We are a small metal workshop that builds vineyard machines to order, one grower at a time.
Growers ask for a four-wheeled electric robot that carries a butane thermal fogger on an aimed turret along the vines, so that nobody walks in the fog.

1. Volume is 20 a year. This is a middle-priced machine, so cost matters, but a breakdown in the spraying season matters more. Nothing that needs its own mould or die can be paid for, and two fitters build each robot.
2. Rows are grassed, with 1.8 m between the leaf walls. The robot may be 850 mm wide with the fogger aimed ahead, and must clear the leaves when it is aimed sideways. It needs 150 mm of clearance under the body.
3. It must turn in a 4 m circle without tearing the grass.
4. For the van: at most 1.4 m long with the fogger aimed ahead, and 110 kg empty. No position may reach above 1.2 m, so that the operator sees over it.
5. It drives at 1.5 m/s on 24 V with 1 kW of drive power. It climbs 15° loaded and stays parked there without current.
6. One charge gives four hours on nearly level rows. Recharging takes one night.
7. It carries 4 kg of liquid and fogs up to 2 litres an hour.
8. It burns 227 g butane cassette cans, 68.5 mm over the seams and about 200 mm long, in air from 5 °C.
9. The fogger aims 100° to each side of straight ahead, 8° down and 25° up. Striking a trellis post must not break its drive.
10. It works in rain, dust and splashed spray, and through ruts that load it to 2 g.
11. One stop on the machine at hand height and one carried by the operator must each cut drive and flame. So must a lost radio link. Burner control and gas valves comply with EN 298 and EN 161.
12. A wheel, the fogger and the battery each come off alone, with hand tools.

# The design

**What the slope and the ruts ask**

1. I plan for 95 kg empty and 99 kg filled, a weight of 971 N. On 15° the slope takes 971 × sin 15° = 251 N. Rolling on grass at 0.08 adds 75 N, so the drive needs 326 N.
2. A rut at 2 g doubles the weight to 1,940 N. A rigid frame can stand on one diagonal, so one wheel may see 970 N. I take the same 970 N as the push of a stone that stops a wheel.

**Driving and turning on grass**

3. All four wheels are driven. Two driven wheels would need 326 × 0.2 / 2 = 33 N m each. Four need 16 N m, within the 18 N m rating of a bought 16 inch, 250 W geared hub wheel. Hub wheels also need no chain to a steered wheel.
4. Skid steering loses. With the tyres at the full 850 mm, rated drive gives 360 N × 0.398 m = 143 N m. Scrubbing round takes 0.6 × 971 × 0.23 = 134 N m. The 9 N m left over are too little for a slope, and the grass tears.
5. The rear pair steers. The battery makes the middle body 380 mm wide, and the front tyres run 53 mm from its panels, which leaves no room for a kingpin. The tail is only 206 mm wide, so brackets there carry kingpins 84 mm inboard of the wheels. The price is a tail that swings out when the robot corrects its line.
6. Each steered wheel has its own 750 N actuator, and software sets 25° inside and 18° outside. A tie rod would keep the wheels aligned mechanically, but at one fixed relation. At full lock the arm is 52 mm, which gives 39 N m. Peak drive torque asks 40 / 0.2 × 0.084 = 17 N m. A stone asks 970 × 0.084 = 81 N m, and the self-locking screw holds 2,500 × 0.052 = 130 N m. The travel uses 49 of the 50 mm stroke.
7. Each kingpin is 10 mm stainless in bronze bushes 90 mm apart. The rut gives 970 × 84 / 90 = 905 N a bush. A stone is worse for the lower one: 970 × 185 / 90 = 1,990 N from the axle and 1,560 × 80 / 90 = 1,390 N from the actuator. Even added straight together they make 3,380 / (10 × 13.5) = 25 MPa, which bronze stands at this slow swing. The pin itself would bend with up to 3,380 × 10.75 / 98 = 370 MPa, which plain 303 does not stand, so it needs a hardened stainless steel.

**Frame and forks**

8. The frame is one weldment of 35 × 35 × 3 S235 angle, with bolted 2 mm DC01 panels. A folded self-supporting shell would lose stiffness at every service opening. The rear bulkhead is 6 mm against 3 mm in front, because it passes the tail's load out to the wider side rails.
9. The axle plates are wear steel. Half of the 40 N m peak on one plate presses the axle's flats with 20,000 × 6 / (5 × 6.6²) = 550 MPa, which would crush S235.

**Parking without current**

10. All four wheels have 160 mm cycle discs. A servo pulls each caliper through a spring link and stops 8° past dead centre, so the brake stays on without current. The spring gives 60 + 4 × 7.5 = 90 N, which asks at most 90 × 0.013 = 1.2 N m of a 2.4 N m servo.
11. No wheel goes without a brake, because the rigid frame can stand on three. With the front left wheel free, the braked ones would carry about half the weight, nose down. They would hold 0.49 × 0.6 × cos 15° = 0.28 of it against 0.26 needed, and a tenth in hand is too little on wet grass.

**Aiming a hot barrel between posts**

12. Pan runs on a 250 mm turntable ring. A stepper with a 17:1 worm drives a 17-tooth pinion round a 48-tooth gear, 48:1 in all. With 9 kg held 150 mm off the axis, a 15° slope asks 9 × 9.81 × 0.15 × sin 15° = 3.4 N m of the 6 N m available.
13. A fixed gear would let a moving robot break the gearbox on a post. The gear is therefore clamped between friction faces: 730 N × 2 × 0.03 m × 0.18 = 8 N m. The gearbox sees 8 × 17 / 48 = 2.8 N m and is made for 3. On a guessed friction that margin is too thin, so a longer hub seat must ease the spring.
14. A 270 N actuator tilts the fogger. Its shortest arm is 69 mm, at 10° down, which gives 18.6 N m. The fogger needs 9 × 9.81 × 0.15 = 13 N m if its centre lies 150 mm from the shaft.
15. The liquid rides on the tail. On the tilting part, bottle and liquid would add 4.2 kg to the fogger's 9 kg, and the balance would shift as the bottle empties.

**Making fog from a cassette can**

16. The can stands upright in the fogger, so its valve draws vapour. A can lying along the barrel could run liquid to its valve as the aim changes. Boiling 0.09 g/s takes 0.09 × 385 = 35 W, and a 40 W band leaves 5 W for losses to cold air. These have to be worked out; a stronger band may be needed.
17. A dosing pump meters 0.065 ml × 8.5 strokes/s × 3,600 = 2 litres an hour into a stainless coil of 4 × 1 mm tube. Heating and boiling that takes 2 / 3,600 × 2,590 kJ/kg = 1.4 kW. The flame gives about 4.2 kW.

**Power, stops, cables and hoses**

18. The battery is a 25.6 V, 80 Ah LiFePO4 block, low in the middle body. Stop button, radio receiver and tip-over switch open one contactor, and with it a relay whose coil lies in parallel with the contactor's. The contactor alone would leave the gas valves fed by the braking motors until the robot stands, up to about a second. The relay cuts the 12 V lead to the tool board, which alone feeds the fogger, so the valves fall shut whatever the motors feed back. The drive boards set the brakes from their own reserve.
19. Most cables that cross the bulkheads do so in edged notches above the battery. An 18-way slip ring carries the turret's leads. The 6 mm liquid hose runs up its 7 mm bore, so panning only twists it.

**Making 20 a year without moulds or dies**

- Rails and fork bars: sawn angle. All four rails of a bay share one hole pattern.
- Panels, bulkheads and brackets: laser-cut, and folded where needed. Thin sheet gets pressed-in nuts; thick plate is tapped.
- Deck: 5 mm plate. Its reamed pilot hole and tapped ring holes are made in one jig, because they help set the gears' 48.75 mm spacing.
- Pins, bushes, hub, jet and nozzle: turned from bar.
- Brake housings and handle elbows: PA12 powder printing, because their shapes would otherwise need a mould.
- Wheels, actuators, brakes, ring and gas controls: bought.

**Assembly and service**

1. Weld and coat the frame, forks, brackets and turret parts.
2. Fit floor, fan and the two electrical racks, then the panels.
3. Fit steering brackets, forks, wheels and brakes.
4. Build up deck, gear, clutch, ring, drum and yoke.
5. Raise the battery on its tray from below and plug it in through the nose.
6. Close the lids; add mast, bottle holder and bottle.
7. Build the fogger, set it on its shaft, pin the actuator and lock in the can.

**Check against the brief**

- Volume and tooling: met, no moulds or dies. Cost: open until parts and hours are priced.
- Width: met, about 765 of 850 mm straight ahead and under 790 mm at any steering angle.
- Leaf walls: met. The muzzle reaches 674 mm from the centre line at 10° down, leaving 226 mm.
- Clearance: met, 176 mm against 150, at the front motor leads, the lowest point under the body. The inboard rear right disc hangs to 120 mm, close beside its tyre.
- Turning: met by geometry, a circle of about 3.3 m, or 3.75 of the 4 m with the fogger aimed outward. Grass wear to be tested.
- Length: met, 1.26 of 1.4 m. Height: met, 1.07 of 1.2 m with the barrel fully raised. Mass: met by estimate, 95 of 110 kg.
- Speed and power: met, 72 rpm gives 1.5 m/s, with 4 × 250 W. Climbing: not shown yet. With all four wheels on the ground it takes 16.3 of 18 N m, only a tenth in hand on a guessed rolling resistance. With one wheel lifted the others need 22 N m, above their rating but within the 40 N m peak. Both are to be tested, with stronger hubs if these overheat.
- Parking: met by calculation. With every wheel braked, the tyres hold 0.6 × cos 15° = 0.58 of the weight against 0.26 needed, on three wheels as on four. Three brakes need 17 N m each and hold 49 on worn pads. Grip on wet grass to be tested.
- Four hours: to be tested. At an estimated 340 W, 2,050 Wh lasts six. Recharge: met with a 10 A charger, bought separately: 80 Ah take eight hours.
- Liquid load: met, 4 kg. Can: met, its 68.5 mm seams pass a 70 mm hole. Fog output and the 5 °C start: to be tested. A can lasts about 41 minutes, so one bottle takes three.
- Aim: met, 120° each side, 10° down and 30° up, for 100°, 8° and 25° asked. Post strike: clutch to be tested. A post met head-on by the level barrel puts up to 0.6 × 971 × 0.144 / 0.083 = 1,010 N on the 270 N tilt actuator before the tyres slip. Its maker must confirm that it holds this; otherwise it needs a slipping link.
- Rain, dust and ruts: to be tested. The hubs are only IP54, and rain reaches the igniter and the coil limiter through the fogger's slots, so they need a cover. Frame and forks must first be calculated at 2 g.
- Stops: met in the circuit for drive and flame, with the button 760 mm up. A radio link lost for 0.2 s opens the receiver too. How fast the flame goes out is to be timed. Burner control and gas valves: bought to EN 298 and EN 161.
- Separate removal: met. Wheels and fogger have plugs, and the battery tray has four screws, and the nose lid over its plug four.

design.py (build123d, millimetres) builds the pieces and their assembly, and ends with product, the parts list, where each made piece names the folder of its shop programs. Its other words: bodies: what moves as one, the first standing still; joins: how the copies of a body hold; joints: a tree, each at 0 in the pose drawn; stops: copies that meet at the end of a range; loops: pins that close a linkage; couples: gears, screws, belts and cables; rolls: how it runs on the floor; cables: drawn only; order: each copy with the way it comes from, and how far; show: about six seconds of the product at work; along: threaded on before the wire is fixed; carries: the load of its use; yearly: how many are made in a year; spec: the ratings, loads, sizes and flows of such a product; drives: what moves each axis; tools: tool points with their payload. Part 1 of 5:

FILE: design.py
"""Vineyard robot: four hub wheels, two of them steered, and a butane fogger on a pan and tilt turret."""
from contextlib import contextmanager
from functools import cache
from itertools import pairwise
from math import acos, atan2, cos, degrees, hypot, pi, radians, sin, tan

from build123d import *


CLEAR = {3: 3.4, 4: 4.5, 5: 5.5, 6: 6.6, 8: 8.5}  # clearance holes; tapped holes stand at the thread's size
SEAT, CLINCH = {4: 5.4, 5: 6.4, 6: 8.7}, {4: (7.9, 2), 5: (8.7, 2), 6: (11, 4)}  # self-clinching nuts: their hole; across and high
NECK_HOLE, MOTOR_HOLE, GROMMET_HOLE, PORT_HOLE, PLUG_HOLE = 12.3, 16.3, 12.5, 22, 16  # for necks M12 and M16, for grommets, and to pass a plug M12
NECK_NUT, PLUG_THREAD, PLUG_L, SOCKET_BACK = {12: 6, 16: 8}, 7, 36, 12  # round connectors M12 and M16
BARB = (4.2, 5, 2.5, 12)  # every hose has a bore of 4; its barbs: stem, ridge, bore, long

# Frame and panels. The nose points to -y.
FRAME_Z0, FRAME_Z1, SHOULDER_Z = 249, 449, 446
MID_X, SPINE_X = 188, 101
NOSE_Y, MID_Y0, MID_Y1, TAIL_Y = -166, 2, 256, 600
RAIL, WALL, GAUGE = 35, 3, 26  # angle 35 x 35 x 3, its holes 26 from the heel
BULKHEAD_T, POST_T = 6, 8  # the rear bulkhead passes the tail's load to the side rails
ROWS = (FRAME_Z0 + GAUGE, FRAME_Z1 - GAUGE)
SIDE_ROWS = (ROWS[0], SHOULDER_Z - GAUGE)
SPINE_HOLE_X, WING_HOLE_X, MID_HOLE_X = SPINE_X - GAUGE, 161, MID_X - GAUGE
NOSE_HOLES, SIDE_HOLES, TAIL_HOLES = (-140, -78), (67, 107, 224), (300, 416, 441, 572)
PANEL, BEND_R, NOSE_CHAMFER, LID_LAP = 2, 2, 24, 2
DECK_X, DECK_Y0, DECK_Y1, DECK_T, DECK_SPACER = 130, -3, 293, 5, (12, 4)
DECK_Z0 = FRAME_Z1 + DECK_SPACER[1]
DECK_Z = DECK_Z0 + DECK_T
SEAL_T, SEAL_W = 3, 10  # covers and lids reach under the deck, where foam is squeezed from 3 to 2 on them
FILTER, INLET_AT = (30, 96, 5), (50, 320)
DECK_HOLE_X, DECK_HOLES, CLEAT_L = 86, (24, 276), 30
BAY_Y, SKIRT_Z = 426, 392  # behind the partition the tail is open below its skirt
DRAIN_D, DRAINS = 9, [(0, BAY_Y + 10), (0, TAIL_Y - 10)]  # rain and wash water leave the open bay at both its ends
WINDOW_Z, NOTCH_X, NOTCH_Z = (290, 406), 66, 425  # cable ways in bulkheads and end plates
BATTERY, BATTERY_Y = (300, 200, 173), 143  # it goes in from below, on its tray
POWER_PLUG, POWER_PLUG_AT, POWER_PLUG_IN = (16, 36, 46), (48, 384), 14  # SB50, upright in the battery's front face
POLE_PITCH, POLE_BORE, POWER_PLUG_GRIP = 16, 8, 0.04  # its two leads end in contacts, whose springs hold it like a light press fit
PAD, PAD_X, PAD_T = (30, 190), 125, 3
CARRIER_X, CARRIER_LIP, BATTERY_STRAP, STRAP_SLOT_Z = 176, (146, 274), (75, 25), 262  # the tray: half width; lip's half width and top; strap's x and width
BATTERY_Z = FRAME_Z0 - PANEL + PAD_T
BELLY_T, BELLY_LAP = 1, (8, 6)  # a plate under the tray laps the floor's window, and squeezes foam from 3 to 2 all round it
SWITCH_AT, SWITCH_BOX, SWITCH_PITCH, SWITCH_HOLE = (160, 380), 56, 44, 30
LAMP, LAMP_Z, LAMP_PITCH, LED_PITCH, LAMP_LEAD_X = (142, 32, 18), 401, 100, 27, -16
SOCKET, SOCKET_L, SOCKET_Y, SOCKET_ACCESS = (30, 15, 1.5), 55, 550, 11
SOCKET_SLEEVE = (SOCKET_ACCESS - 1, SOCKET[1] - SOCKET[2])
BOTTLE, BOTTLE_AT, BOTTLE_CAP_X, HOLDER_H = (130, 110, 320), (-70, 666.5, 349), 28, 30
HOLDER_HOLES = [(-SPINE_HOLE_X, ROWS[1]), (-20, ROWS[1]), (-SPINE_HOLE_X, 392)]
FLOOR_SOCKETS, FLANK_SOCKET, CHARGE_AT = [(-125, 17), (125, 17)], (61, 398), (200, 320)
TAIL_SOCKETS = [(385, 325), (385, 358)]  # for a motor, and for its brake
RESET_AT, CAMERA_AT = (-20, 312), (50, 340)  # on the tail's end
RECEIVER_AT, COUPLING_AT = (45, 360), (50, 460)  # on the tail's lid
MAST, MAST_X, MAST_Z, MAST_CAP = (25, 2), 20, (262, 815), 50  # behind the tail, it carries the stop button and the antenna
MAST_SCREWS, MAST_PORT, MAST_PORT_D = [(MAST_X, z) for z in ROWS], (MAST_X, 372), 16
SHELF_Z, SHELF_W, STOP_REACH, STOP_LEAD_DROP = 710, 64, 80, 26  # the stop button faces up, 760 above the ground
FRONT_CAMERA, FRONT_CAMERA_Y, FRONT_CAMERA_PITCH = (116, 28, 24), -108, 92  # under the nose

# Wheels and forks. A fork has its origin on the axle, in the wheel's plane, with +x toward the body.
TYRE_R, TYRE_W, BEAD_R, RIM_R, TREADS = 200, 54, 152.5, 143, 72
SPOKES, SPOKE_D, SPOKE_R, HUB_FLANGE_Z, HUB_RATIO = 36, 2.3, 66.5, 16, 5
DROPOUT, AXLE_D, AXLE_FLATS, AXLE_END = 50, 12, 10, 73  # cycle front hub: 100 over the shoulders, M12 with 10 flats
LEG, LEG_T, PLATE = 25, 4, 5
FORK_X, FORK_TOP, LEG_Y, LEG_Z0 = DROPOUT + PLATE + LEG, 249, 15, 16
BAR_HOLE_X, BAR_GAUGE, AXLE_PLATE_Z = 45, 13, (-18, 52)
FRONT_X, FRONT_Y, REAR_Y = MID_X + PANEL + FORK_X, 15, 476
FORK_BOLTS, DRIVER_HOLE = (ROWS[0], 372, 400), 11
RIB_T, FOOT_L = 8, 38
DISC_D, DISC_X, DISC_PCD = 160, -40, 44  # cycle six-bolt disc
CALIPER_R, CALIPER_LEAN, CALIPER_D = 72, 50, 32
CALIPER_BOLTS, CALIPER_EAR = [(-43, 25), (-43, 76)], 8  # cycle IS front mount for a disc of 160: holes 51 apart, 49.7 and 87.3 from the axle
LEVER_L, HORN_L, HORN_X, WIRE_X, HORN_BARREL = 29, 13, -67, -70.5, (5, 9)
HORN_TURN = 104  # the horn comes to its stop 8 past dead centre, and holds the brake on without current
LEVER_TURN, LINK_GIVE = 13, 7.5  # of the wire's 14, the lever takes 6.5 to close new pads, and the spring link the rest
LEVER_SECTION, LEVER_PIN, LINK_CHEEK = (9, 4.4), 22, 3  # the link is clamped on the lever's end, and the wire runs down through it
LINK_D, LINK_SPAN, LINK_ROD, LINK_END, WIRE_BORE = 12, (8, 52), 6, 68, 2  # from the lever down
POD_X, POD_Y, POD_Z, POD_WALL = (-72, -20), (-66, -LEG_Y - LEG_T), (198, 261), 3
SERVO_AT, SERVO_EAR_X, SERVO_PITCH = (-48, 229), -50, (10, 48)  # standard servo, 40 x 20

# Steering
KING_X, KING_OFFSET, KING_D, STEER_ARM, STEER_RANGE = 207, 84, 10, 58, 25
REAR_X = KING_X + KING_OFFSET
ARM_T, ARM_Z, ARM_ROOT, ARM_NOSE = 12, (291, 378), 56, 10
BRACKET_W, BRACKET_Z0, BRACKET_BOLTS = 64, 286, [(y, z) for y in (-22, 22) for z in (322, 359)]
BUSH_D, BUSH_FLANGE, END_PLAY = 14, (18, 2), 1
STEER_T, STEER_TOP, STIFFENER = 8, ARM_Z[0] - BUSH_FLANGE[1], (16, 1.5)
LUG_Z = (STEER_TOP - STEER_T, ARM_Z[1] + ARM_T + BUSH_FLANGE[1] + END_PLAY)
TIE, ANCHOR_X, ANCHOR_W = 20, 24, 40
PIN_D, EYE_W, STUD_HEX, STUD_SHANK = 8, 14, (17, 9), 19
ROD_D, ACTUATOR_W = 16, 28
STEER_BODY, TILT_BODY, STEER_MOTOR, TILT_MOTOR = 140, 114, 50, 68

# Electrics
RACK_T, RACK_R, RACK_FOOT, RACK_SCREW_X = 5, 6, 32, 22
NOSE_RACK, TAIL_RACK = (-152, -12, 428), (264, 404, 445)  # from y, to y, top
NOSE_FEET, TAIL_FEET = (-140, -82, -24), (276, 334, 392)
RACK_PORTS = [(-95, 351), (-138, 351)]
NOSE_UNITS = {  # side, y, z, length, height, depth
    "Contactor": (1, -118, 305, 44, 50, 44), "Main fuse": (1, -48, 305, 26, 64, 24), "Fuse block": (1, -82, 388, 104, 44, 30),
    "Converter 12 V": (-1, -108, 302, 56, 62, 28), "Converter 5 V": (-1, -38, 302, 40, 52, 20), "Computer": (-1, -72, 386, 92, 52, 28),
    "Branch fuses": (-1, -137, 392, 24, 44, 26), "Brake chopper": (1, -78.5, 305, 30, 60, 40), "Tip-over switch": (-1, -69, 300, 18, 24, 18),
    "Fogger relay": (1, -23, 300, 18, 28, 30),
}
CONTROLLER, CONTROLLER_Y, CONTROLLER_Z, EAR, EAR_T = (50, 82, 30), (300, 368), 311, 5, 3.5
BOARD, BOARD_PITCH, BOARD_R, BOARD_T, STANDOFF = (64, 70), (56, 62), 2, 1.6, 10
BOARDS = [("Drive board", -1, 299, 409), ("Steering board", -1, 366, 409), ("Drive board", 1, 369, 402), ("Tool board", 1, 302, 402)]
INLETS = {"supply": (-15, 28), "bus in": (0, 28), "bus out": (15, 28)}
SOCKETS = {  # keyed JST VH, XH and PH headers
    "Drive board": {**INLETS, "front": (-15.5, -28), "rear": (0.5, -28), "front brake": (16, -28), "rear brake": (-26.5, -16), "run": (27, -16)},
    "Steering board": {**INLETS, "left": (-14, -28), "right": (3, -28), "fan": (17, -28)},
    "Tool board": {**INLETS, "angle": (-16, -28), "pan": (-2, -28), "tilt": (14, -28), "fogger": (-26, -3)},
}
FAN, FAN_PITCH, FAN_Z, FAN_GUARD_T = (60, 15), 50, 345, 1
PARTITION_SOCKETS, GROMMETS = ([(x, z) for x in (-62, 62)] for z in (325, 355))
HOSE_PORT = (-82, 430)  # in the partition

# Turret. Its x runs along the barrel.
PAN_Y, PAN_POSE, PAN_RANGE = 140, 34, 120
RING_D, RING_PCD, RING_T, SPACER = (186, 223, 250), (200, 237), 10, (10, 7)
RING_Z = DECK_Z + SPACER[1]
DRUM_D, DRUM_T, DRUM_Z0, DRUM_Z1, DRUM_MOUTH = 220, 2, RING_Z + RING_T + 1, 529, 22
DRUM_HOLE_D, DRUM_HOLE_Z, DRUM_HOLES = 22, 506, (60, 86, 112)
DRUM_LUGS, DRUM_LUG_R = (-150, -45, 45, 150), 99
MODULE, GEAR_TEETH, PINION_TEETH, BACKLASH, GEAR_T, GEAR_BORE = 1.5, 48, 17, 0.2, 10, 54
SLIP_PCD, SLIP_FLANGE, FRICTION_T, WAVE_SPRING = 42, (66, 2.5), 1, (54.5, 65, 2)  # the spring: bore, across, fitted
PILOT_D, SLIP_PILOT, MOTOR_PILOT = 25, DECK_T + 0.5, 2  # hub and motor stand in reamed holes, which fix the gears' distance
PINION_X = -MODULE * (GEAR_TEETH + PINION_TEETH) / 2
PINION_FACE, PINION_HUB, PINION_Z, SET_SCREW_Z = 11, (21, 19), DECK_Z + FRICTION_T, 14
PAN_SHAFT, KEY, KEY_DEPTH, KEY_Z = 10, (3, 14), (1.8, 1.4), -10.5  # key and keyways to DIN 6885
MOTOR_PITCH, CSK_D = 32, 11.2
SPINDLE_D, SPINDLE_NUT, ROTOR, ROTOR_EAR, ROTOR_SOCKET = 20, (24, 4), (48, 30), (31, 1), (28, 20)  # slip ring; its socket: from the axis, high
SPINDLE_BORE, YOKE_PORT, STATOR_LEAD_R = 7, 26, 7  # the liquid's hose goes up the pan axis
STOP_R, STOP_ANGLE = 80, PAN_RANGE + 9
BALL_PLUG_D, BALL_PLUG_ANGLE = 5, -110
YOKE_X, YOKE_Y, YOKE_T, YOKE_R, YOKE_NOTCH = 128, 125, 3, 3, (68, 16)
APEX_W, APEX_Z, YOKE_WINDOW = 17, 622, (62, 551, 592)
TILT_X, TILT_Z, TILT_POSE, TILT_RANGE = 10, 604, 4, (-10, 30)
SHAFT_D, SHAFT_L, FLANGE_PITCH, SUPPORT_Y, SUPPORT_PITCH = 8, 284, 37, 102, 32  # KFL08 bearings, SK8 supports
TRAY_X, TRAY_Y, TRAY_Z, TRAY_T = (-153, 112), 110, 20, 3
LOW_PIN, TOP_PIN_X, LOW_GAP, TOP_GAP, LUG_T, LUG_R = (172, 484), 95, 34, 17, 3, 10
TRAY_LUG_R = 7.5  # the closed actuator's nose stays clear of it

# Fogger. Its origin is the middle of the case's lower rear edge.
FOGGER_X, FOOT, FEET = -148, (18, 9), [(x, y) for x in (30, 215) for y in (-56, 56)]
CASE_L, CASE_Y, CASE_ROOF_Y, CASE_EAVE, CASE_H, SKIN, END_T, LIP = 250, 73, 40, 167, 192, 1, 2, 20
BASE_HOLES = [(x, y) for x in (11, CASE_L - 13) for y in (-40, 40)]
SLOT_W, SLOT_PITCH, SLOT_COLUMNS, SLOT_ROW, SLOT_ROWS, SLOT_Z0, SLOT_L = 3.6, 7.4, 31, 34.5, 4, 34, (30, 13)
BOX_L, BOX_Z0, BOX_EAVE, BOX_H, BOX_SCREW_X, BOX_SCREWS = 94, 85, 222, 246, -13, (99, 206)
OVAL, OVAL_Z, OVAL_PITCH = (48, 22), 177, 40
BOX_VENT, BOX_VENT_Z = (9, 5), 228
BARREL_Z, BARREL_PCD, FLANGE_T, COLLAR, GUARD, MUZZLE = 112, 88, 4, (110, 2, 16), (70, 1, 414), (51, 1.5, 536)
GUARD_SLOT, GUARD_ROWS, GUARD_PITCH, GUARD_SLOTS, GUARD_MARGIN = (14, 3), 28, 20, 19, 12
HANDLE_X, HANDLE_Z, HANDLE_D, HANDLE_WALL, ELBOW_L = (26, 218), 241, 25, 1.5, 30
DOUBLER_W = 40
STRAP_X, STRAP_W, STRAP_T = 95, 16, 1.5
BUTTON_AT, KNOB_AT, AIR_PORT = (-56, 21), (31, 24), (44, 34, 32)
BOX_KNOB_AT, BOX_KNOB, BOX_KNOB_STEM = (-52, 0), (18, 15), (10, 6, 8)  # on the rear box's roof; its stem: neck, thread, long
CAN_AT, CAN_Z, CAN_D, CAN_SEAM, CAN_HOLE, CAN_L = (-50, 30), 205, 66, 68.5, 70, 185  # 227 g cassette can, upright in the rear box; it goes in from below
WARMER_T, WARMER_Z, WARMER_LEAD, WARMER_PORT = 3, (17, 81), (40, 45, 34), (58, 66)  # its lead: from the can's axis, at what angle, how high
REGULATOR_Z, REGULATOR_FOOT, REGULATOR_OUTLET = (214, 240), (36, 160), (-52, -16, 226)  # its foot: wide, height of its screws
COCK_DEPTH, COCK_BARBS = 16, [(50, 50), (28, 50)]
PUMP_AT, PUMP_RETURN_X, SOLENOID_AT, SOLENOID = (110, -36), -18, (-38, 152), (28, 44, 30)
BASE_UNITS = {"Junction block": (48, 6, 44, 18, 18), "Coil limiter": (86, 45, 30, 44, 28), "Igniter": (156, 45, 30, 44, 28)}  # x, y, across, along, high
FOGGER_INLETS, FOGGER_PORT = [(-20, 55), (-50, 55)], (-30, 104)
BURNER_D, BURNER_HEAD, BURNER_Z, BURNER_BORE = 20, 25, (-45, 95), 16  # from the barrel's flange
COIL_D, COIL_WALL, COIL_R, COIL_PITCH, COIL_TURNS, COIL_BEND, COIL_CLAMP = 4, 1, 12, 7, 16, 12, 6
COIL_INLET, COIL_START, COIL_OUTLET, COIL_JOG, COIL_THREAD = -36, 125, 145, 15, (0.5, 8)  # its thread: pitch, long
STAY_Z, STAY_PLAY, STAY_SPOKE, STAY_EYE, FITTING_D, BARREL_HOLE = (275, 495), 0.4, 4, 9, 8, 60
PROBES, PROBE_R, SPARK_TIP, FLAME_TIP = {"Spark electrode": 120, "Thermocouple": 240}, 17, (9, 3.5), (12, 17)  # angles on the flange; the tips from the axis and over the burner's mouth
SENSOR_AT, SENSOR_PAD = (3, 18), (252, 262)  # beside the coil's outlet leg

X, Y, Z = Vector(1, 0, 0), Vector(0, 1, 0), Vector(0, 0, 1)
CUT = Mode.SUBTRACT
SIDES = (-1, 1)
UP = (Align.CENTER, Align.CENTER, Align.MIN)


def polar(r, angle):
    return r * cos(radians(angle)), r * sin(radians(angle))


def circle_of(d, count, start=0):
    return [polar(d / 2, start + 360 * k / count) for k in range(count)]


def grid(xs, ys):
    return [(x, y) for x in xs for y in ys]


def both(v):
    return -v, v


def mirrored(half):
    """An outline that is symmetric about its y axis, from its right half."""
    return [*half, *((-x, y) for x, y in reversed(half) if x)]


def at(origin, z=Z, x=None):
    z = Vector(z)
    return Plane(origin=origin, z_dir=z, x_dir=x or (Y if abs(z.X) > 0.9 else X)).location


def outline(points):
    return Face(Wire.make_polygon([(x, y, 0) for x, y in points]))


def section(profile):
    """A half section (radius, z), to be revolved about z."""
    return Plane.XZ * outline(profile)


def strip(points, t, r):
    """The section of folded sheet: t thick about the line through the points, with bends of inner radius r."""
    line = [Vector(*p) for p in points]
    ways = [(b - a).normalized() for a, b in pairwise(line)]
    faces = []
    for side in both(t / 2):
        edges, last = [], line[0] + Z.cross(ways[0]) * side
        for corner, (a, b) in zip(line[1:], pairwise(ways)):
            reach = (r + t / 2) * tan(acos(a.dot(b)) / 2)
            start, end = corner - a * reach + Z.cross(a) * side, corner + b * reach + Z.cross(b) * side
            edges += [Edge.make_line(last, start), Edge.make_tangent_arc(start, a, end)]
            last = end
        faces.append([*edges, Edge.make_line(last, line[-1] + Z.cross(ways[-1]) * side)])
    ends = [Edge.make_line(p - Z.cross(w) * t / 2, p + Z.cross(w) * t / 2) for p, w in ((line[0], ways[0]), (line[-1], ways[-1]))]
    return Face(Wire([*faces[0], *faces[1], *ends]))


def holes(plane, points, d, reach=20):
    """Round holes in the part that is being built, reaching so far to each side of the plane."""
    extrude([plane * Pos(*p) * Face(Wire.make_circle(d / 2)) for p in points], amount=reach, both=True, mode=CUT)


def rounds(points, d):
    """Round holes in the sketch that is being built."""
    with Locations(*points):
        Circle(d / 2, mode=CUT)


def window(xs, ys, r, mode=CUT):
    with Locations((sum(xs) / 2, sum(ys) / 2)):
        RectangleRounded(abs(xs[1] - xs[0]), abs(ys[1] - ys[0]), r, mode=mode)


def block(xs, ys, zs, mode=Mode.ADD):
    with Locations((sum(xs) / 2, sum(ys) / 2, sum(zs) / 2)):
        Box(*(abs(b - a) for a, b in (xs, ys, zs)), mode=mode)


def rod(start, way, d, length, mode=Mode.ADD):
    with Locations(at(start, way, Vector(way).cross(Vector(0.6, 0.8, 0)) if abs(Vector(way).Z) < 0.99 else X)):
        Cylinder(d / 2, length, align=UP, mode=mode)


def turned(profile):
    with BuildPart() as piece:
        revolve(section(profile), Axis.Z)
    return piece.part


def tube(d, bore, length, z0=0):
    return turned([(bore / 2, z0), (d / 2, z0), (d / 2, z0 + length), (bore / 2, z0 + length)])


def barb(start, way):
    """A hose barb on the part that is being built."""
    stem, ridge, bore, length = BARB
    ridges = [p for z in (length / 3, 2 * length / 3) for p in ((stem / 2, z), (ridge / 2, z))]
    add(at(start, way) * turned([(bore / 2, 0), (stem / 2, 0), *ridges, (stem / 2 - 0.2, length), (bore / 2, length)]))


def countersinks(z, points):
    """For screws ISO 10642 M5, in the part that is being built."""
    with Locations(*((x, y, z) for x, y in points)):
        CounterSinkHole(CLEAR[5] / 2, CSK_D / 2, counter_sink_angle=90)


def angle_bar(size, wall, length, x_holes=(), y_holes=()):
    """Equal angle along z with its heel on the axis. Holes: (from the heel, along, diameter)."""
    with BuildPart() as bar:
        with BuildSketch():
            Polygon((0, 0), (size, 0), (size, wall), (wall, wall), (wall, size), (0, size), align=None)
        extrude(amount=length)
        for plane, row in ((Plane.XZ, x_holes), (Plane.YZ, y_holes)):
            for gauge, along, d in row:
                holes(plane, [(gauge, along)], d)
    return bar.part


def rail(y0, y1, stations, more=()):
    """All four rails of a bay are alike: both flanges have a nut's seat at each station."""
    row = [(GAUGE, y - y0, SEAT[6]) for y in stations] + [(gauge, y - y0, SEAT[6]) for gauge, y in more]
    return angle_bar(RAIL, WALL, y1 - y0, row, row)


# ---- Frame: one weldment

@cache
def make_side_rail():
    return rail(MID_Y0 + WALL, MID_Y1 - BULKHEAD_T, (FRONT_Y, *SIDE_HOLES))


@cache
def make_nose_rail():
    return rail(NOSE_Y + WALL, MID_Y0, NOSE_HOLES)


@cache
def make_tail_rail():
    return rail(MID_Y1, TAIL_Y - WALL, TAIL_HOLES, [(SPINE_X - DECK_HOLE_X, DECK_HOLES[1])])


@cache
def make_deck_cleat():
    return angle_bar(RAIL, WALL, CLEAT_L, y_holes=[(DECK_HOLES[0] - MID_Y0 - WALL, CLEAT_L / 2, SEAT[6])])


def bulkhead(t, hole):
    with BuildPart() as plate:
        with BuildSketch():
            Polygon(*mirrored([(MID_X, FRAME_Z0), (MID_X, SHOULDER_Z), (NOTCH_X, SHOULDER_Z), (NOTCH_X, NOTCH_Z)]), align=None)
            window(both(SPINE_X - 11), WINDOW_Z, 8)
            for side in SIDES:
                window((side * (SPINE_X + 12), side * (MID_X - 18)), WINDOW_Z, 8)
            rounds(grid(both(WING_HOLE_X), ROWS), hole)
        extrude(amount=t)
    return plate.part


@cache
def make_front_bulkhead():
    return bulkhead(WALL, SEAT[6])


@cache
def make_rear_bulkhead():
    return bulkhead(BULKHEAD_T, 6)


@cache
def make_end_plate():
    with BuildPart() as plate:
        with BuildSketch():
            window(both(SPINE_X - BEND_R), (FRAME_Z0, FRAME_Z1), 1, Mode.ADD)
            window(both(62), (WINDOW_Z[0], WINDOW_Z[1] + 4), 6)
            rounds(grid(both(SPINE_HOLE_X), ROWS) + HOLDER_HOLES[1:] + MAST_SCREWS, SEAT[6])
        extrude(amount=WALL)
    return plate.part


FAN_SCREWS = grid(both(FAN_PITCH / 2), (FAN_Z - FAN_PITCH / 2, FAN_Z + FAN_PITCH / 2))


@cache
def make_partition():
    """Between the rails it reaches floor, sides and lid; a bead of sealant closes its rim."""
    inner, toe = SPINE_X - WALL, RAIL + 0.2
    corner = [(SPINE_X - toe, 0), (SPINE_X - toe, WALL), (inner, WALL), (inner, toe), (SPINE_X, toe)]
    with BuildPart() as plate:
        with BuildSketch():
            Polygon(*mirrored([(x, FRAME_Z0 + z) for x, z in corner] + [(x, FRAME_Z1 - z) for x, z in reversed(corner)]), align=None)
            with Locations((0, FAN_Z)):
                with GridLocations(8, 0, 5, 1):
                    SlotOverall(44, 5, rotation=90, mode=CUT)
            rounds(FAN_SCREWS, SEAT[4])
            rounds([*GROMMETS, HOSE_PORT], GROMMET_HOLE)
            rounds(PARTITION_SOCKETS, NECK_HOLE)
        extrude(amount=PANEL)
    return plate.part


@cache
def make_fork_post():
    with BuildPart() as post:
        with BuildSketch():
            window((-10, 20), (FRAME_Z0 + RAIL, SHOULDER_Z - RAIL), 1, Mode.ADD)
            rounds(grid([0], FORK_BOLTS[1:]), 6)
        extrude(amount=POST_T)
    return post.part


@cache
def make_steering_post():
    with BuildPart() as post:
        with BuildSketch():
            window(both(BRACKET_W / 2), (FRAME_Z0 + RAIL, FRAME_Z1 - RAIL), 1, Mode.ADD)
            rounds(BRACKET_BOLTS, 6)
            rounds([(0, z + ARM_T / 2) for z in ARM_Z], 8)  # vents of the ties
        extrude(amount=POST_T)
    return post.part


def box_tube(w, h, wall, length):
    with BuildPart() as bar:
        with BuildSketch():
            RectangleRounded(w, h, 1.5 * wall)
            RectangleRounded(w - 2 * wall, h - 2 * wall, 0.5 * wall, mode=CUT)
        extrude(amount=length)
    return bar.part


@cache
def make_tail_tie():
    return box_tube(TIE, TIE, 2, 2 * (SPINE_X - POST_T))


@cache
def make_actuator_anchor():
    with BuildPart() as plate:
        with BuildSketch():
            RectangleRounded(2 * SPINE_X, ANCHOR_W, 2)
            rounds(grid(both(ANCHOR_X), [0]), CLEAR[8])
        extrude(amount=PLATE)
    return plate.part


# ---- The battery's tray

CARRIER_SCREWS = grid(both(MID_HOLE_X), SIDE_HOLES[::2])
LIP_Y = BATTERY[1] / 2 + 1.5 * PANEL  # the middle of each lip, from the battery's
HATCH_Y = LIP_Y + 3  # the floor's window passes lips and straps
BELLY_OPENING = (2 * CARRIER_X + 2, 2 * HATCH_Y)
BELLY = [size + 2 * lap for size, lap in zip(BELLY_OPENING, BELLY_LAP)]
BELLY_Z = FRAME_Z0 - 2 * PANEL - BELLY_T


@cache
def make_battery_tray():
    low, flat = FRAME_Z0 - 2 * PANEL, LIP_Y - 3 * PANEL
    with BuildPart() as tray:
        lips = strip([(-LIP_Y, CARRIER_LIP[1]), (-LIP_Y, low + PANEL / 2), (LIP_Y, low + PANEL / 2), (LIP_Y, CARRIER_LIP[1])], PANEL, BEND_R)
        extrude(Plane.YZ * lips, amount=CARRIER_LIP[0], both=True)
        with BuildSketch(Plane.XY.offset(low)):
            window(both(CARRIER_X), both(flat), 4, Mode.ADD)
        extrude(amount=PANEL)
        holes(Plane.XY.offset(low), [(x, y - BATTERY_Y) for x, y in CARRIER_SCREWS], CLEAR[6])
        with BuildSketch(Plane.XZ):
            with Locations(*grid(both(BATTERY_STRAP[0]), [STRAP_SLOT_Z])):
                SlotCenterToCenter(BATTERY_STRAP[1], 4)
        extrude(amount=BATTERY[1], both=True, mode=CUT)
    return tray.part


@cache
def make_belly_plate():
    with BuildPart() as plate:
        with BuildSketch():
            RectangleRounded(*BELLY, 6)
            rounds([(x, y - BATTERY_Y) for x, y in CARRIER_SCREWS], CLEAR[6])
        extrude(amount=BELLY_T)
    return plate.part


@cache
def make_belly_seal():
    with BuildPart() as seal:
        with BuildSketch():
            RectangleRounded(*BELLY, 6)
            RectangleRounded(*BELLY_OPENING, 2, mode=CUT)
        extrude(amount=SEAL_T)
    return seal.part


@cache
def make_battery_pad():
    with BuildPart() as pad:
        with BuildSketch():
            RectangleRounded(*PAD, 2)
        extrude(amount=PAD_T)
    return pad.part


# ---- Panels

def switch_screws(middle):
    return [(middle[0] + a, middle[1] + b) for a, b in grid(both(SWITCH_PITCH / 2), both(SWITCH_PITCH / 2))]


TAIL_FLOOR_HOLES = (TAIL_HOLES[0], *TAIL_HOLES[2:])
FLOOR_SCREWS = grid(both(SPINE_HOLE_X), NOSE_HOLES + TAIL_FLOOR_HOLES)
TAIL_SIDE_SCREWS = grid(TAIL_HOLES[:2], ROWS) + grid(TAIL_HOLES[2:], ROWS[1:])
RING_SCREWS = circle_of(RING_PCD[1], 6, 15)
SLIP_SCREWS = circle_of(SLIP_PCD, 3, 90)
STOP_POSTS = [polar(STOP_R, a - 90) for a in both(STOP_ANGLE)]
SKIN_X, WING_X = SPINE_X + PANEL, MID_X + PANEL
DECK_SCREWS, FOOT_SCREWS = grid(both(DECK_HOLE_X), DECK_HOLES), grid(both(MID_HOLE_X), [FRONT_Y])
CAMERA_NECKS, AIR_INLETS = grid(both(FRONT_CAMERA_PITCH / 2), [FRONT_CAMERA_Y]), grid(both(INLET_AT[0]), INLET_AT[1:])


@cache
def make_floor():
    with BuildPart() as plate:
        with BuildSketch():
            Polygon(*mirrored([(SKIN_X, NOSE_Y - PANEL), (SKIN_X, -NOSE_CHAMFER), (SKIN_X + NOSE_CHAMFER, 0), (WING_X, 0),
                               (WING_X, MID_Y1 + PANEL), (SKIN_X, MID_Y1 + PANEL), (SKIN_X, TAIL_Y + PANEL)]), align=None)
            window(both(MID_X - RAIL), [BATTERY_Y + y for y in both(HATCH_Y)], 10)
            rounds(FLOOR_SCREWS + CARRIER_SCREWS + FOOT_SCREWS, CLEAR[6])
            rounds(grid([RACK_SCREW_X], NOSE_FEET + TAIL_FEET), CLEAR[5])
            rounds(FLOOR_SOCKETS, MOTOR_HOLE)
            rounds(CAMERA_NECKS, NECK_HOLE)
            rounds(DRAINS, DRAIN_D)
            with Locations(*AIR_INLETS):  # air inlet under the controllers
                with GridLocations(0, 10, 1, 9):
                    SlotOverall(24, 4, mode=CUT)
        extrude(amount=PANEL)
    return plate.part


@cache
def make_nose_shell():
    mid = PANEL / 2
    half = [(SPINE_X + mid, NOSE_Y - mid), (SPINE_X + mid, mid - NOSE_CHAMFER), (SPINE_X + mid + NOSE_CHAMFER, mid), (WING_X, mid)]
    with BuildPart() as shell:
        plan = strip([(-x, y) for x, y in reversed(half)] + half, PANEL, BEND_R)
        extrude(Pos(0, 0, FRAME_Z0) * plan, amount=FRAME_Z1 - FRAME_Z0, dir=Z)
        holes(Plane.XZ, grid(both(WING_HOLE_X), ROWS), CLEAR[6])
        holes(Plane.YZ, grid(NOSE_HOLES, ROWS), CLEAR[6], WING_X)
        front = Plane.XZ.offset(-NOSE_Y)
        holes(front, grid(both(SPINE_HOLE_X), ROWS), CLEAR[6])
        holes(front, grid(both(LAMP_PITCH / 2), [LAMP_Z]), CLEAR[4])
        holes(front, [(LAMP_LEAD_X, LAMP_Z)], 9)
    return shell.part


TONGUE_X = DECK_X - SEAL_W - 0.5  # between the side covers


@cache
def make_nose_lid():
    edge, back = SKIN_X + LID_LAP, MID_Y0 - 0.5
    half = [(edge, NOSE_Y - PANEL - 2 * LID_LAP), (edge, -NOSE_CHAMFER), (edge + NOSE_CHAMFER + back, back), (TONGUE_X, back), (TONGUE_X, DECK_Y0 + SEAL_W)]
    with BuildPart() as lid:
        with BuildSketch() as plan:
            Polygon(*mirrored(half), align=None)
            fillet([v for v in plan.vertices() if v.Y < back], 1)
            rounds(grid(both(SPINE_HOLE_X), NOSE_HOLES), CLEAR[6])
        extrude(amount=PANEL)
    return lid.part


def side_cover(side):
    x, top = side * (MID_X + PANEL / 2), FRAME_Z1 + PANEL / 2
    with BuildPart() as cover:
        profile = strip([(x, FRAME_Z0), (x, top), (side * (DECK_X - SEAL_W), top)], PANEL, BEND_R)
        extrude(Plane.XZ.offset(-MID_Y0) * profile, amount=MID_Y1 - MID_Y0, dir=Y)
        flank = Plane.YZ.offset(x)
        holes(flank, grid(SIDE_HOLES, SIDE_ROWS) + grid([FRONT_Y], FORK_BOLTS), CLEAR[6])
        if side < 0:
            holes(flank, [SWITCH_AT], SWITCH_HOLE)
            holes(flank, switch_screws(SWITCH_AT), SEAT[4])
        else:
            holes(flank, [CHARGE_AT], NECK_HOLE)
        holes(flank, [FLANK_SOCKET], NECK_HOLE)
    return cover.part


@cache
def make_left_side_cover():
    return side_cover(-1)


@cache
def make_right_side_cover():
    return side_cover(1)


def tail_side(side):
    x, y = side * (SPINE_X + PANEL / 2), MID_Y1 + PANEL / 2
    with BuildPart() as panel:
        plan = strip([(side * WING_X, y), (x, y), (x, TAIL_Y)], PANEL, BEND_R)
        extrude(Pos(0, 0, FRAME_Z0) * plan, amount=FRAME_Z1 - FRAME_Z0, dir=Z)
        block(both(WING_X), (BAY_Y, TAIL_Y), (FRAME_Z0, SKIRT_Z), CUT)
        holes(Plane.XZ.offset(-y), grid([side * WING_HOLE_X], ROWS), CLEAR[6])
        holes(Plane.YZ.offset(x), TAIL_SIDE_SCREWS, CLEAR[6])
        holes(Plane.YZ.offset(x), TAIL_SOCKETS[:1], MOTOR_HOLE)
        holes(Plane.YZ.offset(x), TAIL_SOCKETS[1:], NECK_HOLE)
    return panel.part


@cache
def make_left_tail_side():
    return tail_side(-1)


@cache
def make_right_tail_side():
    return tail_side(1)


@cache
def make_tail_end():
    with BuildPart() as panel:
        with BuildSketch():
            window(both(SKIN_X), (FRAME_Z0, FRAME_Z1), 1, Mode.ADD)
            rounds(grid(both(SPINE_HOLE_X), ROWS) + HOLDER_HOLES[1:] + MAST_SCREWS, CLEAR[6])
            rounds([CAMERA_AT, RESET_AT], NECK_HOLE)
            rounds([MAST_PORT], GROMMET_HOLE)
        extrude(amount=PANEL)
    return panel.part


SEAL_REAR = (SKIN_X + LID_LAP - SEAL_W, MID_Y1 - SEAL_W)  # the inner corner where the seal steps in to the tail


@cache
def make_tail_lid():
    edge, (x, y) = SKIN_X + LID_LAP, SEAL_REAR
    with BuildPart() as lid:
        with BuildSketch():
            window(both(edge), (DECK_Y1 - SEAL_W, TAIL_Y + PANEL + LID_LAP), 1, Mode.ADD)
            for side in SIDES:  # an arm under each of the seal's corners
                window((side * x, side * TONGUE_X), (y, MID_Y1 + PANEL), 1, Mode.ADD)
                window((side * x, side * edge), (y, DECK_Y1), 1, Mode.ADD)
            rounds(grid(both(SPINE_HOLE_X), TAIL_HOLES[2:]), CLEAR[6])
            rounds([RECEIVER_AT, COUPLING_AT], NECK_HOLE)
            window([MAST_X + x for x in both(MAST[0] / 2 + 1)], (TAIL_Y + PANEL - 0.5, TAIL_Y + MAST[0]), 1)
        extrude(amount=PANEL)
    return lid.part


@cache
def make_deck_seal():
    edge, (x, y), inner = SKIN_X + LID_LAP, SEAL_REAR, DECK_X - SEAL_W
    with BuildPart() as seal:
        with BuildSketch():
            Polygon(*mirrored([(DECK_X, DECK_Y0), (DECK_X, MID_Y1), (edge, MID_Y1), (edge, DECK_Y1)]), align=None)
            Polygon(*mirrored([(inner, DECK_Y0 + SEAL_W), (inner, y), (x, y), (x, DECK_Y1 - SEAL_W)]), align=None, mode=CUT)
        extrude(amount=SEAL_T)
    return seal.part


@cache
def make_deck_spacer():
    return tube(DECK_SPACER[0], CLEAR[6], DECK_SPACER[1])


@cache
def make_deck():
    with BuildPart() as plate:
        with BuildSketch():
            window(both(DECK_X), (DECK_Y0 - PAN_Y, DECK_Y1 - PAN_Y), 2, Mode.ADD)
            rounds([(x, y - PAN_Y) for x, y in DECK_SCREWS], CLEAR[6])
            rounds([(0, 0)], PILOT_D)
            rounds(RING_SCREWS + SLIP_SCREWS + STOP_POSTS, 5)
        extrude(amount=DECK_T)
    return plate.part


@cache
def make_tail_socket():
    with BuildPart() as socket:
        add(box_tube(*SOCKET, SOCKET_L))
        for way, d in ((-Y, SOCKET_ACCESS), (Y, CLEAR[6])):  # the screw's sleeve goes in through the top, and bears on the lower wall
            rod((0, 0, TAIL_HOLES[3] - SOCKET_Y), way, d, SOCKET[1], CUT)
    return socket.part


@cache
def make_socket_sleeve():
    return tube(SOCKET_SLEEVE[0], CLEAR[6], SOCKET_SLEEVE[1])


@cache
def make_bottle_holder():
    x, front, back = BOTTLE[0] / 2 + PANEL, TAIL_Y + 1.5 * PANEL - BOTTLE_AT[1], BOTTLE[1] / 2 + PANEL
    low, inset = -PANEL / 2, BEND_R + PANEL / 2
    with BuildPart() as holder:
        along = strip([(front, ROWS[1] + 12 - BOTTLE_AT[2]), (front, low), (back, low), (back, HOLDER_H)], PANEL, BEND_R)
        extrude(Plane.YZ * along, amount=x - inset - PANEL, both=True)
        across = strip([(-x, HOLDER_H), (-x, low), (x, low), (x, HOLDER_H)], PANEL, BEND_R)
        extrude(Plane.XZ.offset(-front - inset - PANEL) * across, amount=back - front - 2 * (inset + PANEL), dir=Y)
        block((-x, -SKIN_X - BOTTLE_AT[0]), (front - PANEL, front + PANEL), (HOLDER_H, BOTTLE[2]), CUT)
        holes(Plane.XZ.offset(-front), [(hx - BOTTLE_AT[0], hz - BOTTLE_AT[2]) for hx, hz in HOLDER_HOLES], CLEAR[6], PANEL)
        holes(Plane.XY, grid(both(40), [0]), 9)  # drains
    return holder.part


# ---- The mast

MAST_Y, MAST_L = TAIL_Y + PANEL + MAST[0] / 2, MAST_Z[1] - MAST_Z[0]


@cache
def make_mast():
    """Its screws go in through the rear wall and bear on the front one. Water runs out at its open foot."""
    size, wall = MAST
    with BuildPart() as mast:
        add(box_tube(size, size, wall, MAST_L))
        bores = [(z, way, d) for _, z in MAST_SCREWS for way, d in ((-Y, CLEAR[6]), (Y, DRIVER_HOLE))]
        for z, way, d in [*bores, (MAST_PORT[1], -Y, MAST_PORT_D), (SHELF_Z - STOP_LEAD_DROP, X, GROMMET_HOLE)]:
            rod((0, 0, z - MAST_Z[0]), way, d, size, CUT)
    return mast.part


@cache
def make_mast_shelf():
    with BuildPart() as shelf:
        with BuildSketch():
            window((-MAST[0] / 2 - 9, STOP_REACH + SHELF_W / 2), both(SHELF_W / 2), 10, Mode.ADD)
            RectangleRounded(MAST[0] + 0.4, MAST[0] + 0.4, 1.5 * MAST[1], mode=CUT)
            rounds([(STOP_REACH, 0)], PORT_HOLE)
            rounds(switch_screws((STOP_REACH, 0)), 4)
        extrude(amount=PLATE)
    return shelf.part


@cache
def make_mast_cap():
    with BuildPart() as cap:
        with BuildSketch():
            Circle(MAST_CAP / 2)
            rounds([(0, 0)], 12)
        extrude(amount=PLATE)
    return cap.part


# ---- Forks, steering and brakes

CALIPER_AT = polar(CALIPER_R, 90 + CALIPER_LEAN)
LEG_L, STIFFENER_L = FORK_TOP - LEG_T - LEG_Z0, LUG_Z[0] - TYRE_R - LEG_Z0


@cache
def make_fork_bar():
    return angle_bar(LEG, LEG_T, 2 * FORK_X, y_holes=[(BAR_GAUGE, FORK_X + x, CLEAR[5]) for x in both(BAR_HOLE_X)])


@cache
def make_fork_leg():
    return angle_bar(LEG, LEG_T, LEG_L)


@cache
def make_leg_stiffener():  # it closes a steered fork's inner leg against the twist of the steering
    return box_tube(STIFFENER[0], STIFFENER[0], STIFFENER[1], STIFFENER_L)


@cache
def make_bolted_leg():
    return angle_bar(LEG, LEG_T, LEG_L, y_holes=[(LEG - LEG_Y, z - TYRE_R - LEG_Z0, CLEAR[6]) for z in FORK_BOLTS])


@cache
def make_outer_leg():  # a straight driver takes the fork's three screws through these holes
    return angle_bar(LEG, LEG_T, LEG_L, y_holes=[(LEG_Y, z - TYRE_R - LEG_Z0, DRIVER_HOLE) for z in FORK_BOLTS])


RIB_Z = (LEG_Z0, FRAME_Z0 - PANEL - RIB_T - TYRE_R)


@cache
def make_leg_rib():  # two box the bolted leg in behind its axle plate
    with BuildPart() as rib:
        with BuildSketch() as plan:
            with Locations((DROPOUT + PLATE, -LEG_Y)):
                Rectangle(LEG - LEG_T, LEG - LEG_T, align=Align.MIN)
            chamfer(plan.vertices().group_by(Axis.X)[-1].sort_by(Axis.Y)[-1], 2)
        extrude(amount=RIB_T)
    return rib.part


@cache
def make_fork_foot():  # level with the upper rib, it takes the wheel's push and twist under the side rail
    with BuildPart() as foot:
        with BuildSketch() as plan:
            with Locations((FORK_X, -LEG_Y)):
                Rectangle(FOOT_L, LEG, align=Align.MIN)
            fillet(plan.vertices().group_by(Axis.X)[-1], 4)
            rounds([(FRONT_X - MID_HOLE_X, 0)], CLEAR[6])
        extrude(amount=RIB_T)
    return foot.part


def axle_plate(ear):
    """Of wear plate: the motor's peak torque presses the axle's flats into the slot with 550 MPa."""
    with BuildPart() as plate:
        with BuildSketch():
            window(both(LEG_Y), AXLE_PLATE_Z, 3, Mode.ADD)
            if ear:
                lower, upper = map(Vector, CALIPER_BOLTS)
                corners = (upper + polar(CALIPER_EAR, 35), upper + polar(CALIPER_EAR, 180), lower + polar(CALIPER_EAR, 180), lower + polar(CALIPER_EAR, 230))
                Polygon((-5, -10), (-5, AXLE_PLATE_Z[1] - 14), *(tuple(p)[:2] for p in corners), align=None)
                with Locations(*CALIPER_BOLTS):
                    Circle(CALIPER_EAR)
                rounds([CALIPER_AT], CALIPER_D + 2)
                rounds(CALIPER_BOLTS, CLEAR[6])
            with BuildSketch(mode=CUT):  # the slot takes the axle's flats
                Circle(AXLE_D / 2 + 0.05)
                Rectangle(AXLE_D * 2, 30, align=(Align.CENTER, Align.MAX))
                Rectangle(AXLE_FLATS + 0.3, 60, mode=Mode.INTERSECT)
        extrude(amount=PLATE)
    return plate.part


@cache
def make_axle_plate():
    return axle_plate(False)


@cache
def make_caliper_plate():
    return axle_plate(True)


def kingpin_lug(t, arm):
    heel, half = DROPOUT + PLATE + LEG_T - KING_OFFSET, LEG_Y - LEG_T
    with BuildPart() as lug:
        with BuildSketch():
            Circle(half)
            Polygon((heel + 1.5, -half), (0, -half), (0, half), (heel, half), (heel, 1.5 - half), align=None)
            if arm:
                with Locations((0, STEER_ARM / 2)):
                    SlotCenterToCenter(STEER_ARM, 2 * half, rotation=90)
                rounds([(0, STEER_ARM)], CLEAR[8])
            rounds([(0, 0)], KING_D)
        extrude(amount=t)
    return lug.part


@cache
def make_upper_lug():
    return kingpin_lug(PLATE, False)


@cache
def make_steering_arm():
    return kingpin_lug(STEER_T, True)


BRACKET_REACH = KING_X - SPINE_X - PLATE


@cache
def make_bracket_plate():
    with BuildPart() as plate:
        with BuildSketch():
            window(both(BRACKET_W / 2), (BRACKET_Z0, ARM_Z[1] + ARM_T), 2, Mode.ADD)
            rounds(BRACKET_BOLTS, CLEAR[6])
        extrude(amount=PLATE)
    return plate.part


@cache
def make_bracket_arm():
    half = [(16, ARM_NOSE), (40, ARM_ROOT / 2), (BRACKET_REACH, ARM_ROOT / 2)]
    with BuildPart() as arm:
        with BuildSketch():
            Circle(ARM_NOSE)
            Polygon((0, -ARM_NOSE), *((x, -y) for x, y in half), *reversed(half), (0, ARM_NOSE), align=None)
            rounds([(0, 0)], BUSH_D)
        extrude(amount=ARM_T)
    return arm.part


@cache
def make_bracket_web():
    with BuildPart() as web:
        with BuildSketch():
            window((14, BRACKET_REACH), (ARM_Z[0] + ARM_T, ARM_Z[1]), 2, Mode.ADD)
            rounds(grid((34, 48, 62), [338]), 6.5)
        extrude(amount=WALL)
    return web.part


BUSH_FIT, BUSH_BORE = 0.04, KING_D + 0.03
KING_SHANK, KING_THREAD, KING_RELIEF, KING_HEAD = LUG_Z[1] + PLATE - LUG_Z[0] + 0.5, 13, (6.2, 2), (17, 6)


@cache
def make_kingpin_bush():
    r, flange = BUSH_D / 2 + BUSH_FIT / 2, BUSH_FLANGE
    return turned([(BUSH_BORE / 2, flange[1]), (BUSH_BORE / 2, -ARM_T + 0.5), (r - 0.5, -ARM_T + 0.5), (r, -ARM_T + 1.5), (r, 0), (flange[0] / 2, 0), (flange[0] / 2, flange[1])])


@cache
def make_kingpin():  # its nut seats on the shoulder and leaves the lugs free; a flat of its head lies against the stiffener
    r, end, neck, start = KING_D / 2 - 0.02, KING_SHANK + KING_THREAD, KING_RELIEF[0] / 2, KING_SHANK + KING_RELIEF[1]
    with BuildPart() as pin:
        revolve(section([(0, 0), (r, 0), (r, KING_SHANK - 0.3), (r - 0.3, KING_SHANK), (neck, KING_SHANK), (neck, start), (4, start), (4, end - 0.8), (3.2, end), (0, end)]), Axis.Z)
        with BuildSketch():
            RegularPolygon(KING_HEAD[0] / 2, 6, major_radius=False)
        extrude(amount=-KING_HEAD[1])
    return pin.part


CLIP_GROOVE, PIN_HEAD, PIN_TAIL, PIN_PLAY = (6, 0.75), (12, 3), 3, 1  # groove for DIN 6799 6
STUD_GRIP = STUD_HEX[1] + EYE_W + PIN_PLAY

def clipped_pin(start, grip):
    """The half section of a pin from its shoulder on, with the clip's groove at the end of its grip."""
    r, groove, end = PIN_D / 2 - 0.02, CLIP_GROOVE[0] / 2, grip + CLIP_GROOVE[1] + PIN_TAIL
    return [(r, start), (r, grip), (groove, grip), (groove, grip + CLIP_GROOVE[1]), (r, grip + CLIP_GROOVE[1]), (r, end - 0.8), (r - 0.8, end), (0, end)]


@cache
def make_pivot_stud():
    with BuildPart() as stud:
        revolve(section([(0, -STUD_SHANK), (3.2, -STUD_SHANK), (4, 0.8 - STUD_SHANK), (4, STUD_HEX[1]), *clipped_pin(STUD_HEX[1], STUD_GRIP)]), Axis.Z)
        with BuildSketch():
            RegularPolygon(STUD_HEX[0] / 2, 6, major_radius=False)
        extrude(amount=STUD_HEX[1])
    return stud.part


SERVO_SHAFT = (SERVO_AT[0], SERVO_AT[1] + 10)
SERVO_SCREWS = [(SERVO_AT[0] + s * SERVO_PITCH[0] / 2, SERVO_AT[1] + t * SERVO_PITCH[1] / 2) for s in SIDES for t in SIDES]
CAP_SCREWS = [(POD_Y[1] - 6, POD_Z[0] + 8), (POD_Y[1] - 6, POD_Z[1] - 8)]
WIRE_Y, CAP_T, POD_PORT, POD_RIBS = SERVO_AT[0] + HORN_L, 10, (SERVO_AT[0], SERVO_AT[1] + 8), (-68, -60)


@cache
def make_brake_housing():
    with BuildPart() as pod:
        with BuildSketch(Plane.YZ.offset(POD_X[0])):
            window(POD_Y, POD_Z, 8, Mode.ADD)
        extrude(amount=POD_X[1] - POD_X[0])
        fillet(pod.faces().sort_by(Axis.X)[-1].edges(), 4)
        block((POD_X[0], 12 - BAR_HOLE_X), (POD_Y[1] - 8, 4), (FORK_TOP, POD_Z[1] - 5))  # the lip lies on the fork's bar
        fillet(pod.faces().sort_by(Axis.Y)[-1].edges().sort_by(Axis.Z)[-1], 4)
        with BuildSketch(Plane.XY.offset(POD_Z[1])) as ribs:
            with Locations(*grid(POD_RIBS, [sum(POD_Y) / 2])):
                SlotOverall(POD_Y[1] - POD_Y[0] - 17, 4, rotation=90)
        extrude(ribs.sketch, amount=1.5, taper=30)
        holes(Plane.XY.offset(FORK_TOP), [(-BAR_HOLE_X, POD_Y[1] + BAR_GAUGE)], CLEAR[5])
        with BuildSketch(Plane.YZ.offset(POD_X[0])):  # room for horn and ears
            window((SERVO_AT[0] - 11, SERVO_AT[0] + 11), (SERVO_AT[1] - 28, SERVO_AT[1] + 28), 2, Mode.ADD)
            window((SERVO_AT[0], WIRE_Y + 5), (POD_Z[0] + 14, POD_Z[1] - 12), 2, Mode.ADD)
            window((SERVO_AT[0], WIRE_Y + 2), (SERVO_AT[1], POD_Z[1] - 5), 4, Mode.ADD)
        extrude(amount=SERVO_EAR_X - POD_X[0], mode=CUT)
        block((POD_X[0], POD_X[1] - POD_WALL), (SERVO_AT[0] - 10.4, SERVO_AT[0] + 10.4), (SERVO_AT[1] - 20.4, SERVO_AT[1] + 20.4), CUT)
        holes(Plane.YZ.offset(SERVO_EAR_X), SERVO_SCREWS, 2.3, 11)
        holes(Plane.YZ.offset(POD_X[0]), CAP_SCREWS, 2.3, 11)
        block((POD_X[0], WIRE_X + 2.5), (SERVO_AT[0] - 3, WIRE_Y + 4), (POD_Z[0], POD_Z[0] + 16), CUT)  # the wire swings in this slot
        holes(Plane.YZ.offset(POD_X[1]), [POD_PORT], PLUG_HOLE, POD_WALL + 1)
    return pod.part


@cache
def make_brake_cap():
    with BuildPart() as cap:
        with BuildSketch(Plane.YZ.offset(POD_X[0])):
            window(POD_Y, POD_Z, 8, Mode.ADD)
        extrude(amount=-CAP_T)
        fillet(cap.faces().sort_by(Axis.X)[0].edges(), 5)
        with BuildSketch(Plane.YZ.offset(POD_X[0])):
            window((POD_Y[0] + 4, POD_Y[1] - 12), (POD_Z[0] + 5, POD_Z[1] - 5), 4, Mode.ADD)
            stop = SERVO_SHAFT[0] + polar(HORN_L, HORN_TURN)[0] - HORN_BARREL[0] / 2  # the horn's stop
            window((POD_Y[0], stop), (SERVO_SHAFT[1] + 6, POD_Z[1]), 1)
        extrude(amount=POD_WALL - CAP_T, mode=CUT)
        holes(Plane.YZ.offset(POD_X[0]), CAP_SCREWS, 3.2)
        holes(Plane.YZ.offset(POD_X[0] - CAP_T), CAP_SCREWS, 6.5, CAP_T - POD_WALL)
    return cap.part


# ---- Racks and boards

def ears(y, z, height):
    return [(y, z + s * (height / 2 + EAR)) for s in SIDES]


def board_holes(y, z):
    return [(y + s * BOARD_PITCH[0] / 2, z + t * BOARD_PITCH[1] / 2) for s in SIDES for t in SIDES]


CONTROLLER_SCREWS = [p for y in CONTROLLER_Y for p in ears(y, CONTROLLER_Z, CONTROLLER[1])]


def rack(size, feet, rows):
    y0, y1, top = size
    with BuildPart() as plate:
        low = FRAME_Z0 + RACK_T / 2
        extrude(Plane.XZ.offset(-y0) * strip([(0, top), (0, low), (RACK_FOOT, low)], RACK_T, RACK_R), amount=y1 - y0, dir=Y)
        holes(Plane.XY.offset(low), grid([RACK_SCREW_X], feet), 5)
        for points, d in rows:
            holes(Plane.YZ, points, d)
    return plate.part


@cache
def make_power_rack():
    return rack(NOSE_RACK, NOSE_FEET, [(ears(y, z, height), 4) for _, y, z, _, height, _ in NOSE_UNITS.values()] + [(RACK_PORTS, GROMMET_HOLE)])


@cache
def make_drive_rack():
    return rack(TAIL_RACK, TAIL_FEET, [(CONTROLLER_SCREWS, CLEAR[4]), *((board_holes(y, z), 4.2) for _, _, y, z in BOARDS)])


def bare_board():
    with BuildPart() as board:
        with BuildSketch():
            RectangleRounded(*BOARD, BOARD_R)
            rounds(board_holes(0, 0), 3.2)
        extrude(amount=BOARD_T)
    return board.part


@cache
def make_drive_board():
    return bare_board()


@cache
def make_steering_board():
    return bare_board()


@cache
def make_tool_board():
    return bare_board()


# ---- Turret

DRUM_FLOOR_SCREWS = circle_of(RING_PCD[0], 4)
MOTOR_SCREWS = [(PINION_X + x, y) for x, y in grid(both(MOTOR_PITCH / 2), both(MOTOR_PITCH / 2))]
YOKE_SCREWS = [polar(DRUM_LUG_R, a) for a in DRUM_LUGS]
ROTOR_SCREWS, ROTOR_COLLAR = grid([0], both(ROTOR_EAR[0])), SPINDLE_D + 6


@cache
def make_spacer():
    return tube(SPACER[0], CLEAR[5], SPACER[1])


def teeth(count):
    """Involute spur teeth of 20 degrees, one of them on +x."""
    pitch = MODULE * count / 2
    base, tip, root = pitch * cos(radians(20)), pitch + MODULE, pitch - 1.25 * MODULE
    involute = lambda r: tan(acos(base / r)) - acos(base / r)
    half = lambda r: degrees((pi * MODULE / 2 - BACKLASH) / (2 * pitch) + involute(pitch) - involute(max(r, base)))
    start = max(base, root + 0.6 * MODULE)
    radii = [start + (tip - start) * k / 4 for k in range(5)]
    foot = min(half(start) + degrees(0.3 * MODULE / root), 180 / count - 0.3)
    edges = []
    for a in (360 * k / count for k in range(count)):
        for s in SIDES:
            edges.append(Edge.make_spline([Vector(polar(r, a + s * half(r))) for r in radii]))
            edges.append(Edge.make_three_point_arc(polar(start, a + s * half(start)), polar(root + 0.15 * MODULE, a + s * (0.7 * half(start) + 0.3 * foot)), polar(root, a + s * foot)))
        edges.append(Edge.make_three_point_arc(*(polar(tip, a + s * half(tip)) for s in (-1, 0, 1))))
        edges.append(Edge.make_three_point_arc(polar(root, a + foot), polar(root, a + 180 / count), polar(root, a + 360 / count - foot)))
    return Face(Wire(edges))


@cache
def make_pan_gear():
    with BuildPart() as gear:
        extrude(teeth(GEAR_TEETH), amount=GEAR_T, dir=Z)
        holes(Plane.XY, [(0, 0)], GEAR_BORE)
    return gear.part


SLIP_SEAT = FRICTION_T + GEAR_T + WAVE_SPRING[2]
SLIP_TOP = SLIP_SEAT + SLIP_FLANGE[1]


@cache
def make_slip_hub():
    """Screwed down hard, its seat's length sets the spring to 730 N: two faces of 30 radius slip at 8 N m, which is 2.8 at the gearbox"""
    bore, pilot, seat, flange = SPINDLE_D / 2 + 0.1, PILOT_D / 2 - 0.02, GEAR_BORE / 2 - 0.03, SLIP_FLANGE[0] / 2
    with BuildPart() as hub:
        revolve(section([(bore, -SLIP_PILOT), (pilot - 0.4, -SLIP_PILOT), (pilot, 0.4 - SLIP_PILOT), (pilot, FRICTION_T), (seat - 0.5, FRICTION_T), (seat, FRICTION_T + 0.5), (seat, SLIP_SEAT),
                         (flange, SLIP_SEAT), (flange, SLIP_TOP), (bore + 0.5, SLIP_TOP), (bore, SLIP_TOP - 0.5)]), Axis.Z)
        countersinks(SLIP_TOP, SLIP_SCREWS)
    return hub.part


@cache
def make_friction_plate():  # clamped under the hub, it keeps the gear off the deck's coat
    with BuildPart() as plate:
        with BuildSketch():
            Circle(SLIP_FLANGE[0] / 2)
            rounds([(0, 0)], PILOT_D + 0.5)
            rounds(SLIP_SCREWS, CLEAR[5])
        extrude(amount=FRICTION_T)
    return plate.part


@cache
def make_pan_pinion():
    with BuildPart() as pinion:
        extrude(teeth(PINION_TEETH), amount=PINION_FACE, dir=Z)
        Cylinder(PINION_HUB[0] / 2, PINION_HUB[1], align=UP)
        holes(Plane.XY, [(0, 0)], PAN_SHAFT)
        block((0, PAN_SHAFT / 2 + KEY_DEPTH[1]), both(KEY[0] / 2), (0, PINION_HUB[1]), CUT)
        rod((0, 0, SET_SCREW_Z), X, 4, PINION_HUB[0], CUT)
    return pinion.part


@cache
def make_drum_wall():
    with BuildPart() as wall:
        with BuildSketch(Plane.XZ.rotated((0, 0, DRUM_MOUTH))):
            with Locations((DRUM_D / 2, 0)):
                Rectangle(DRUM_T, DRUM_Z1 - DRUM_Z0, align=(Align.MAX, Align.MIN))
        revolve(axis=Axis.Z, revolution_arc=360 - 2 * DRUM_MOUTH)
        for a in (s * a for a in DRUM_HOLES for s in SIDES):
            rod((0, 0, DRUM_HOLE_Z - DRUM_Z0), (*polar(1, a), 0), DRUM_HOLE_D, DRUM_D, CUT)
    return wall.part


@cache
def make_drum_floor():
    with BuildPart() as plate:
        with BuildSketch():
            Circle(DRUM_D / 2 - DRUM_T)
            rounds([(0, 0)], ROTOR_COLLAR + 2)
            rounds([(PINION_X, 0)], PILOT_D)
            rounds(MOTOR_SCREWS, CLEAR[4])
            rounds([(STOP_R, 0)], 5)
            rounds(ROTOR_SCREWS, 4)
        extrude(amount=PLATE)
        countersinks(PLATE, DRUM_FLOOR_SCREWS)  # their cones centre the drum on the ring
    return plate.part
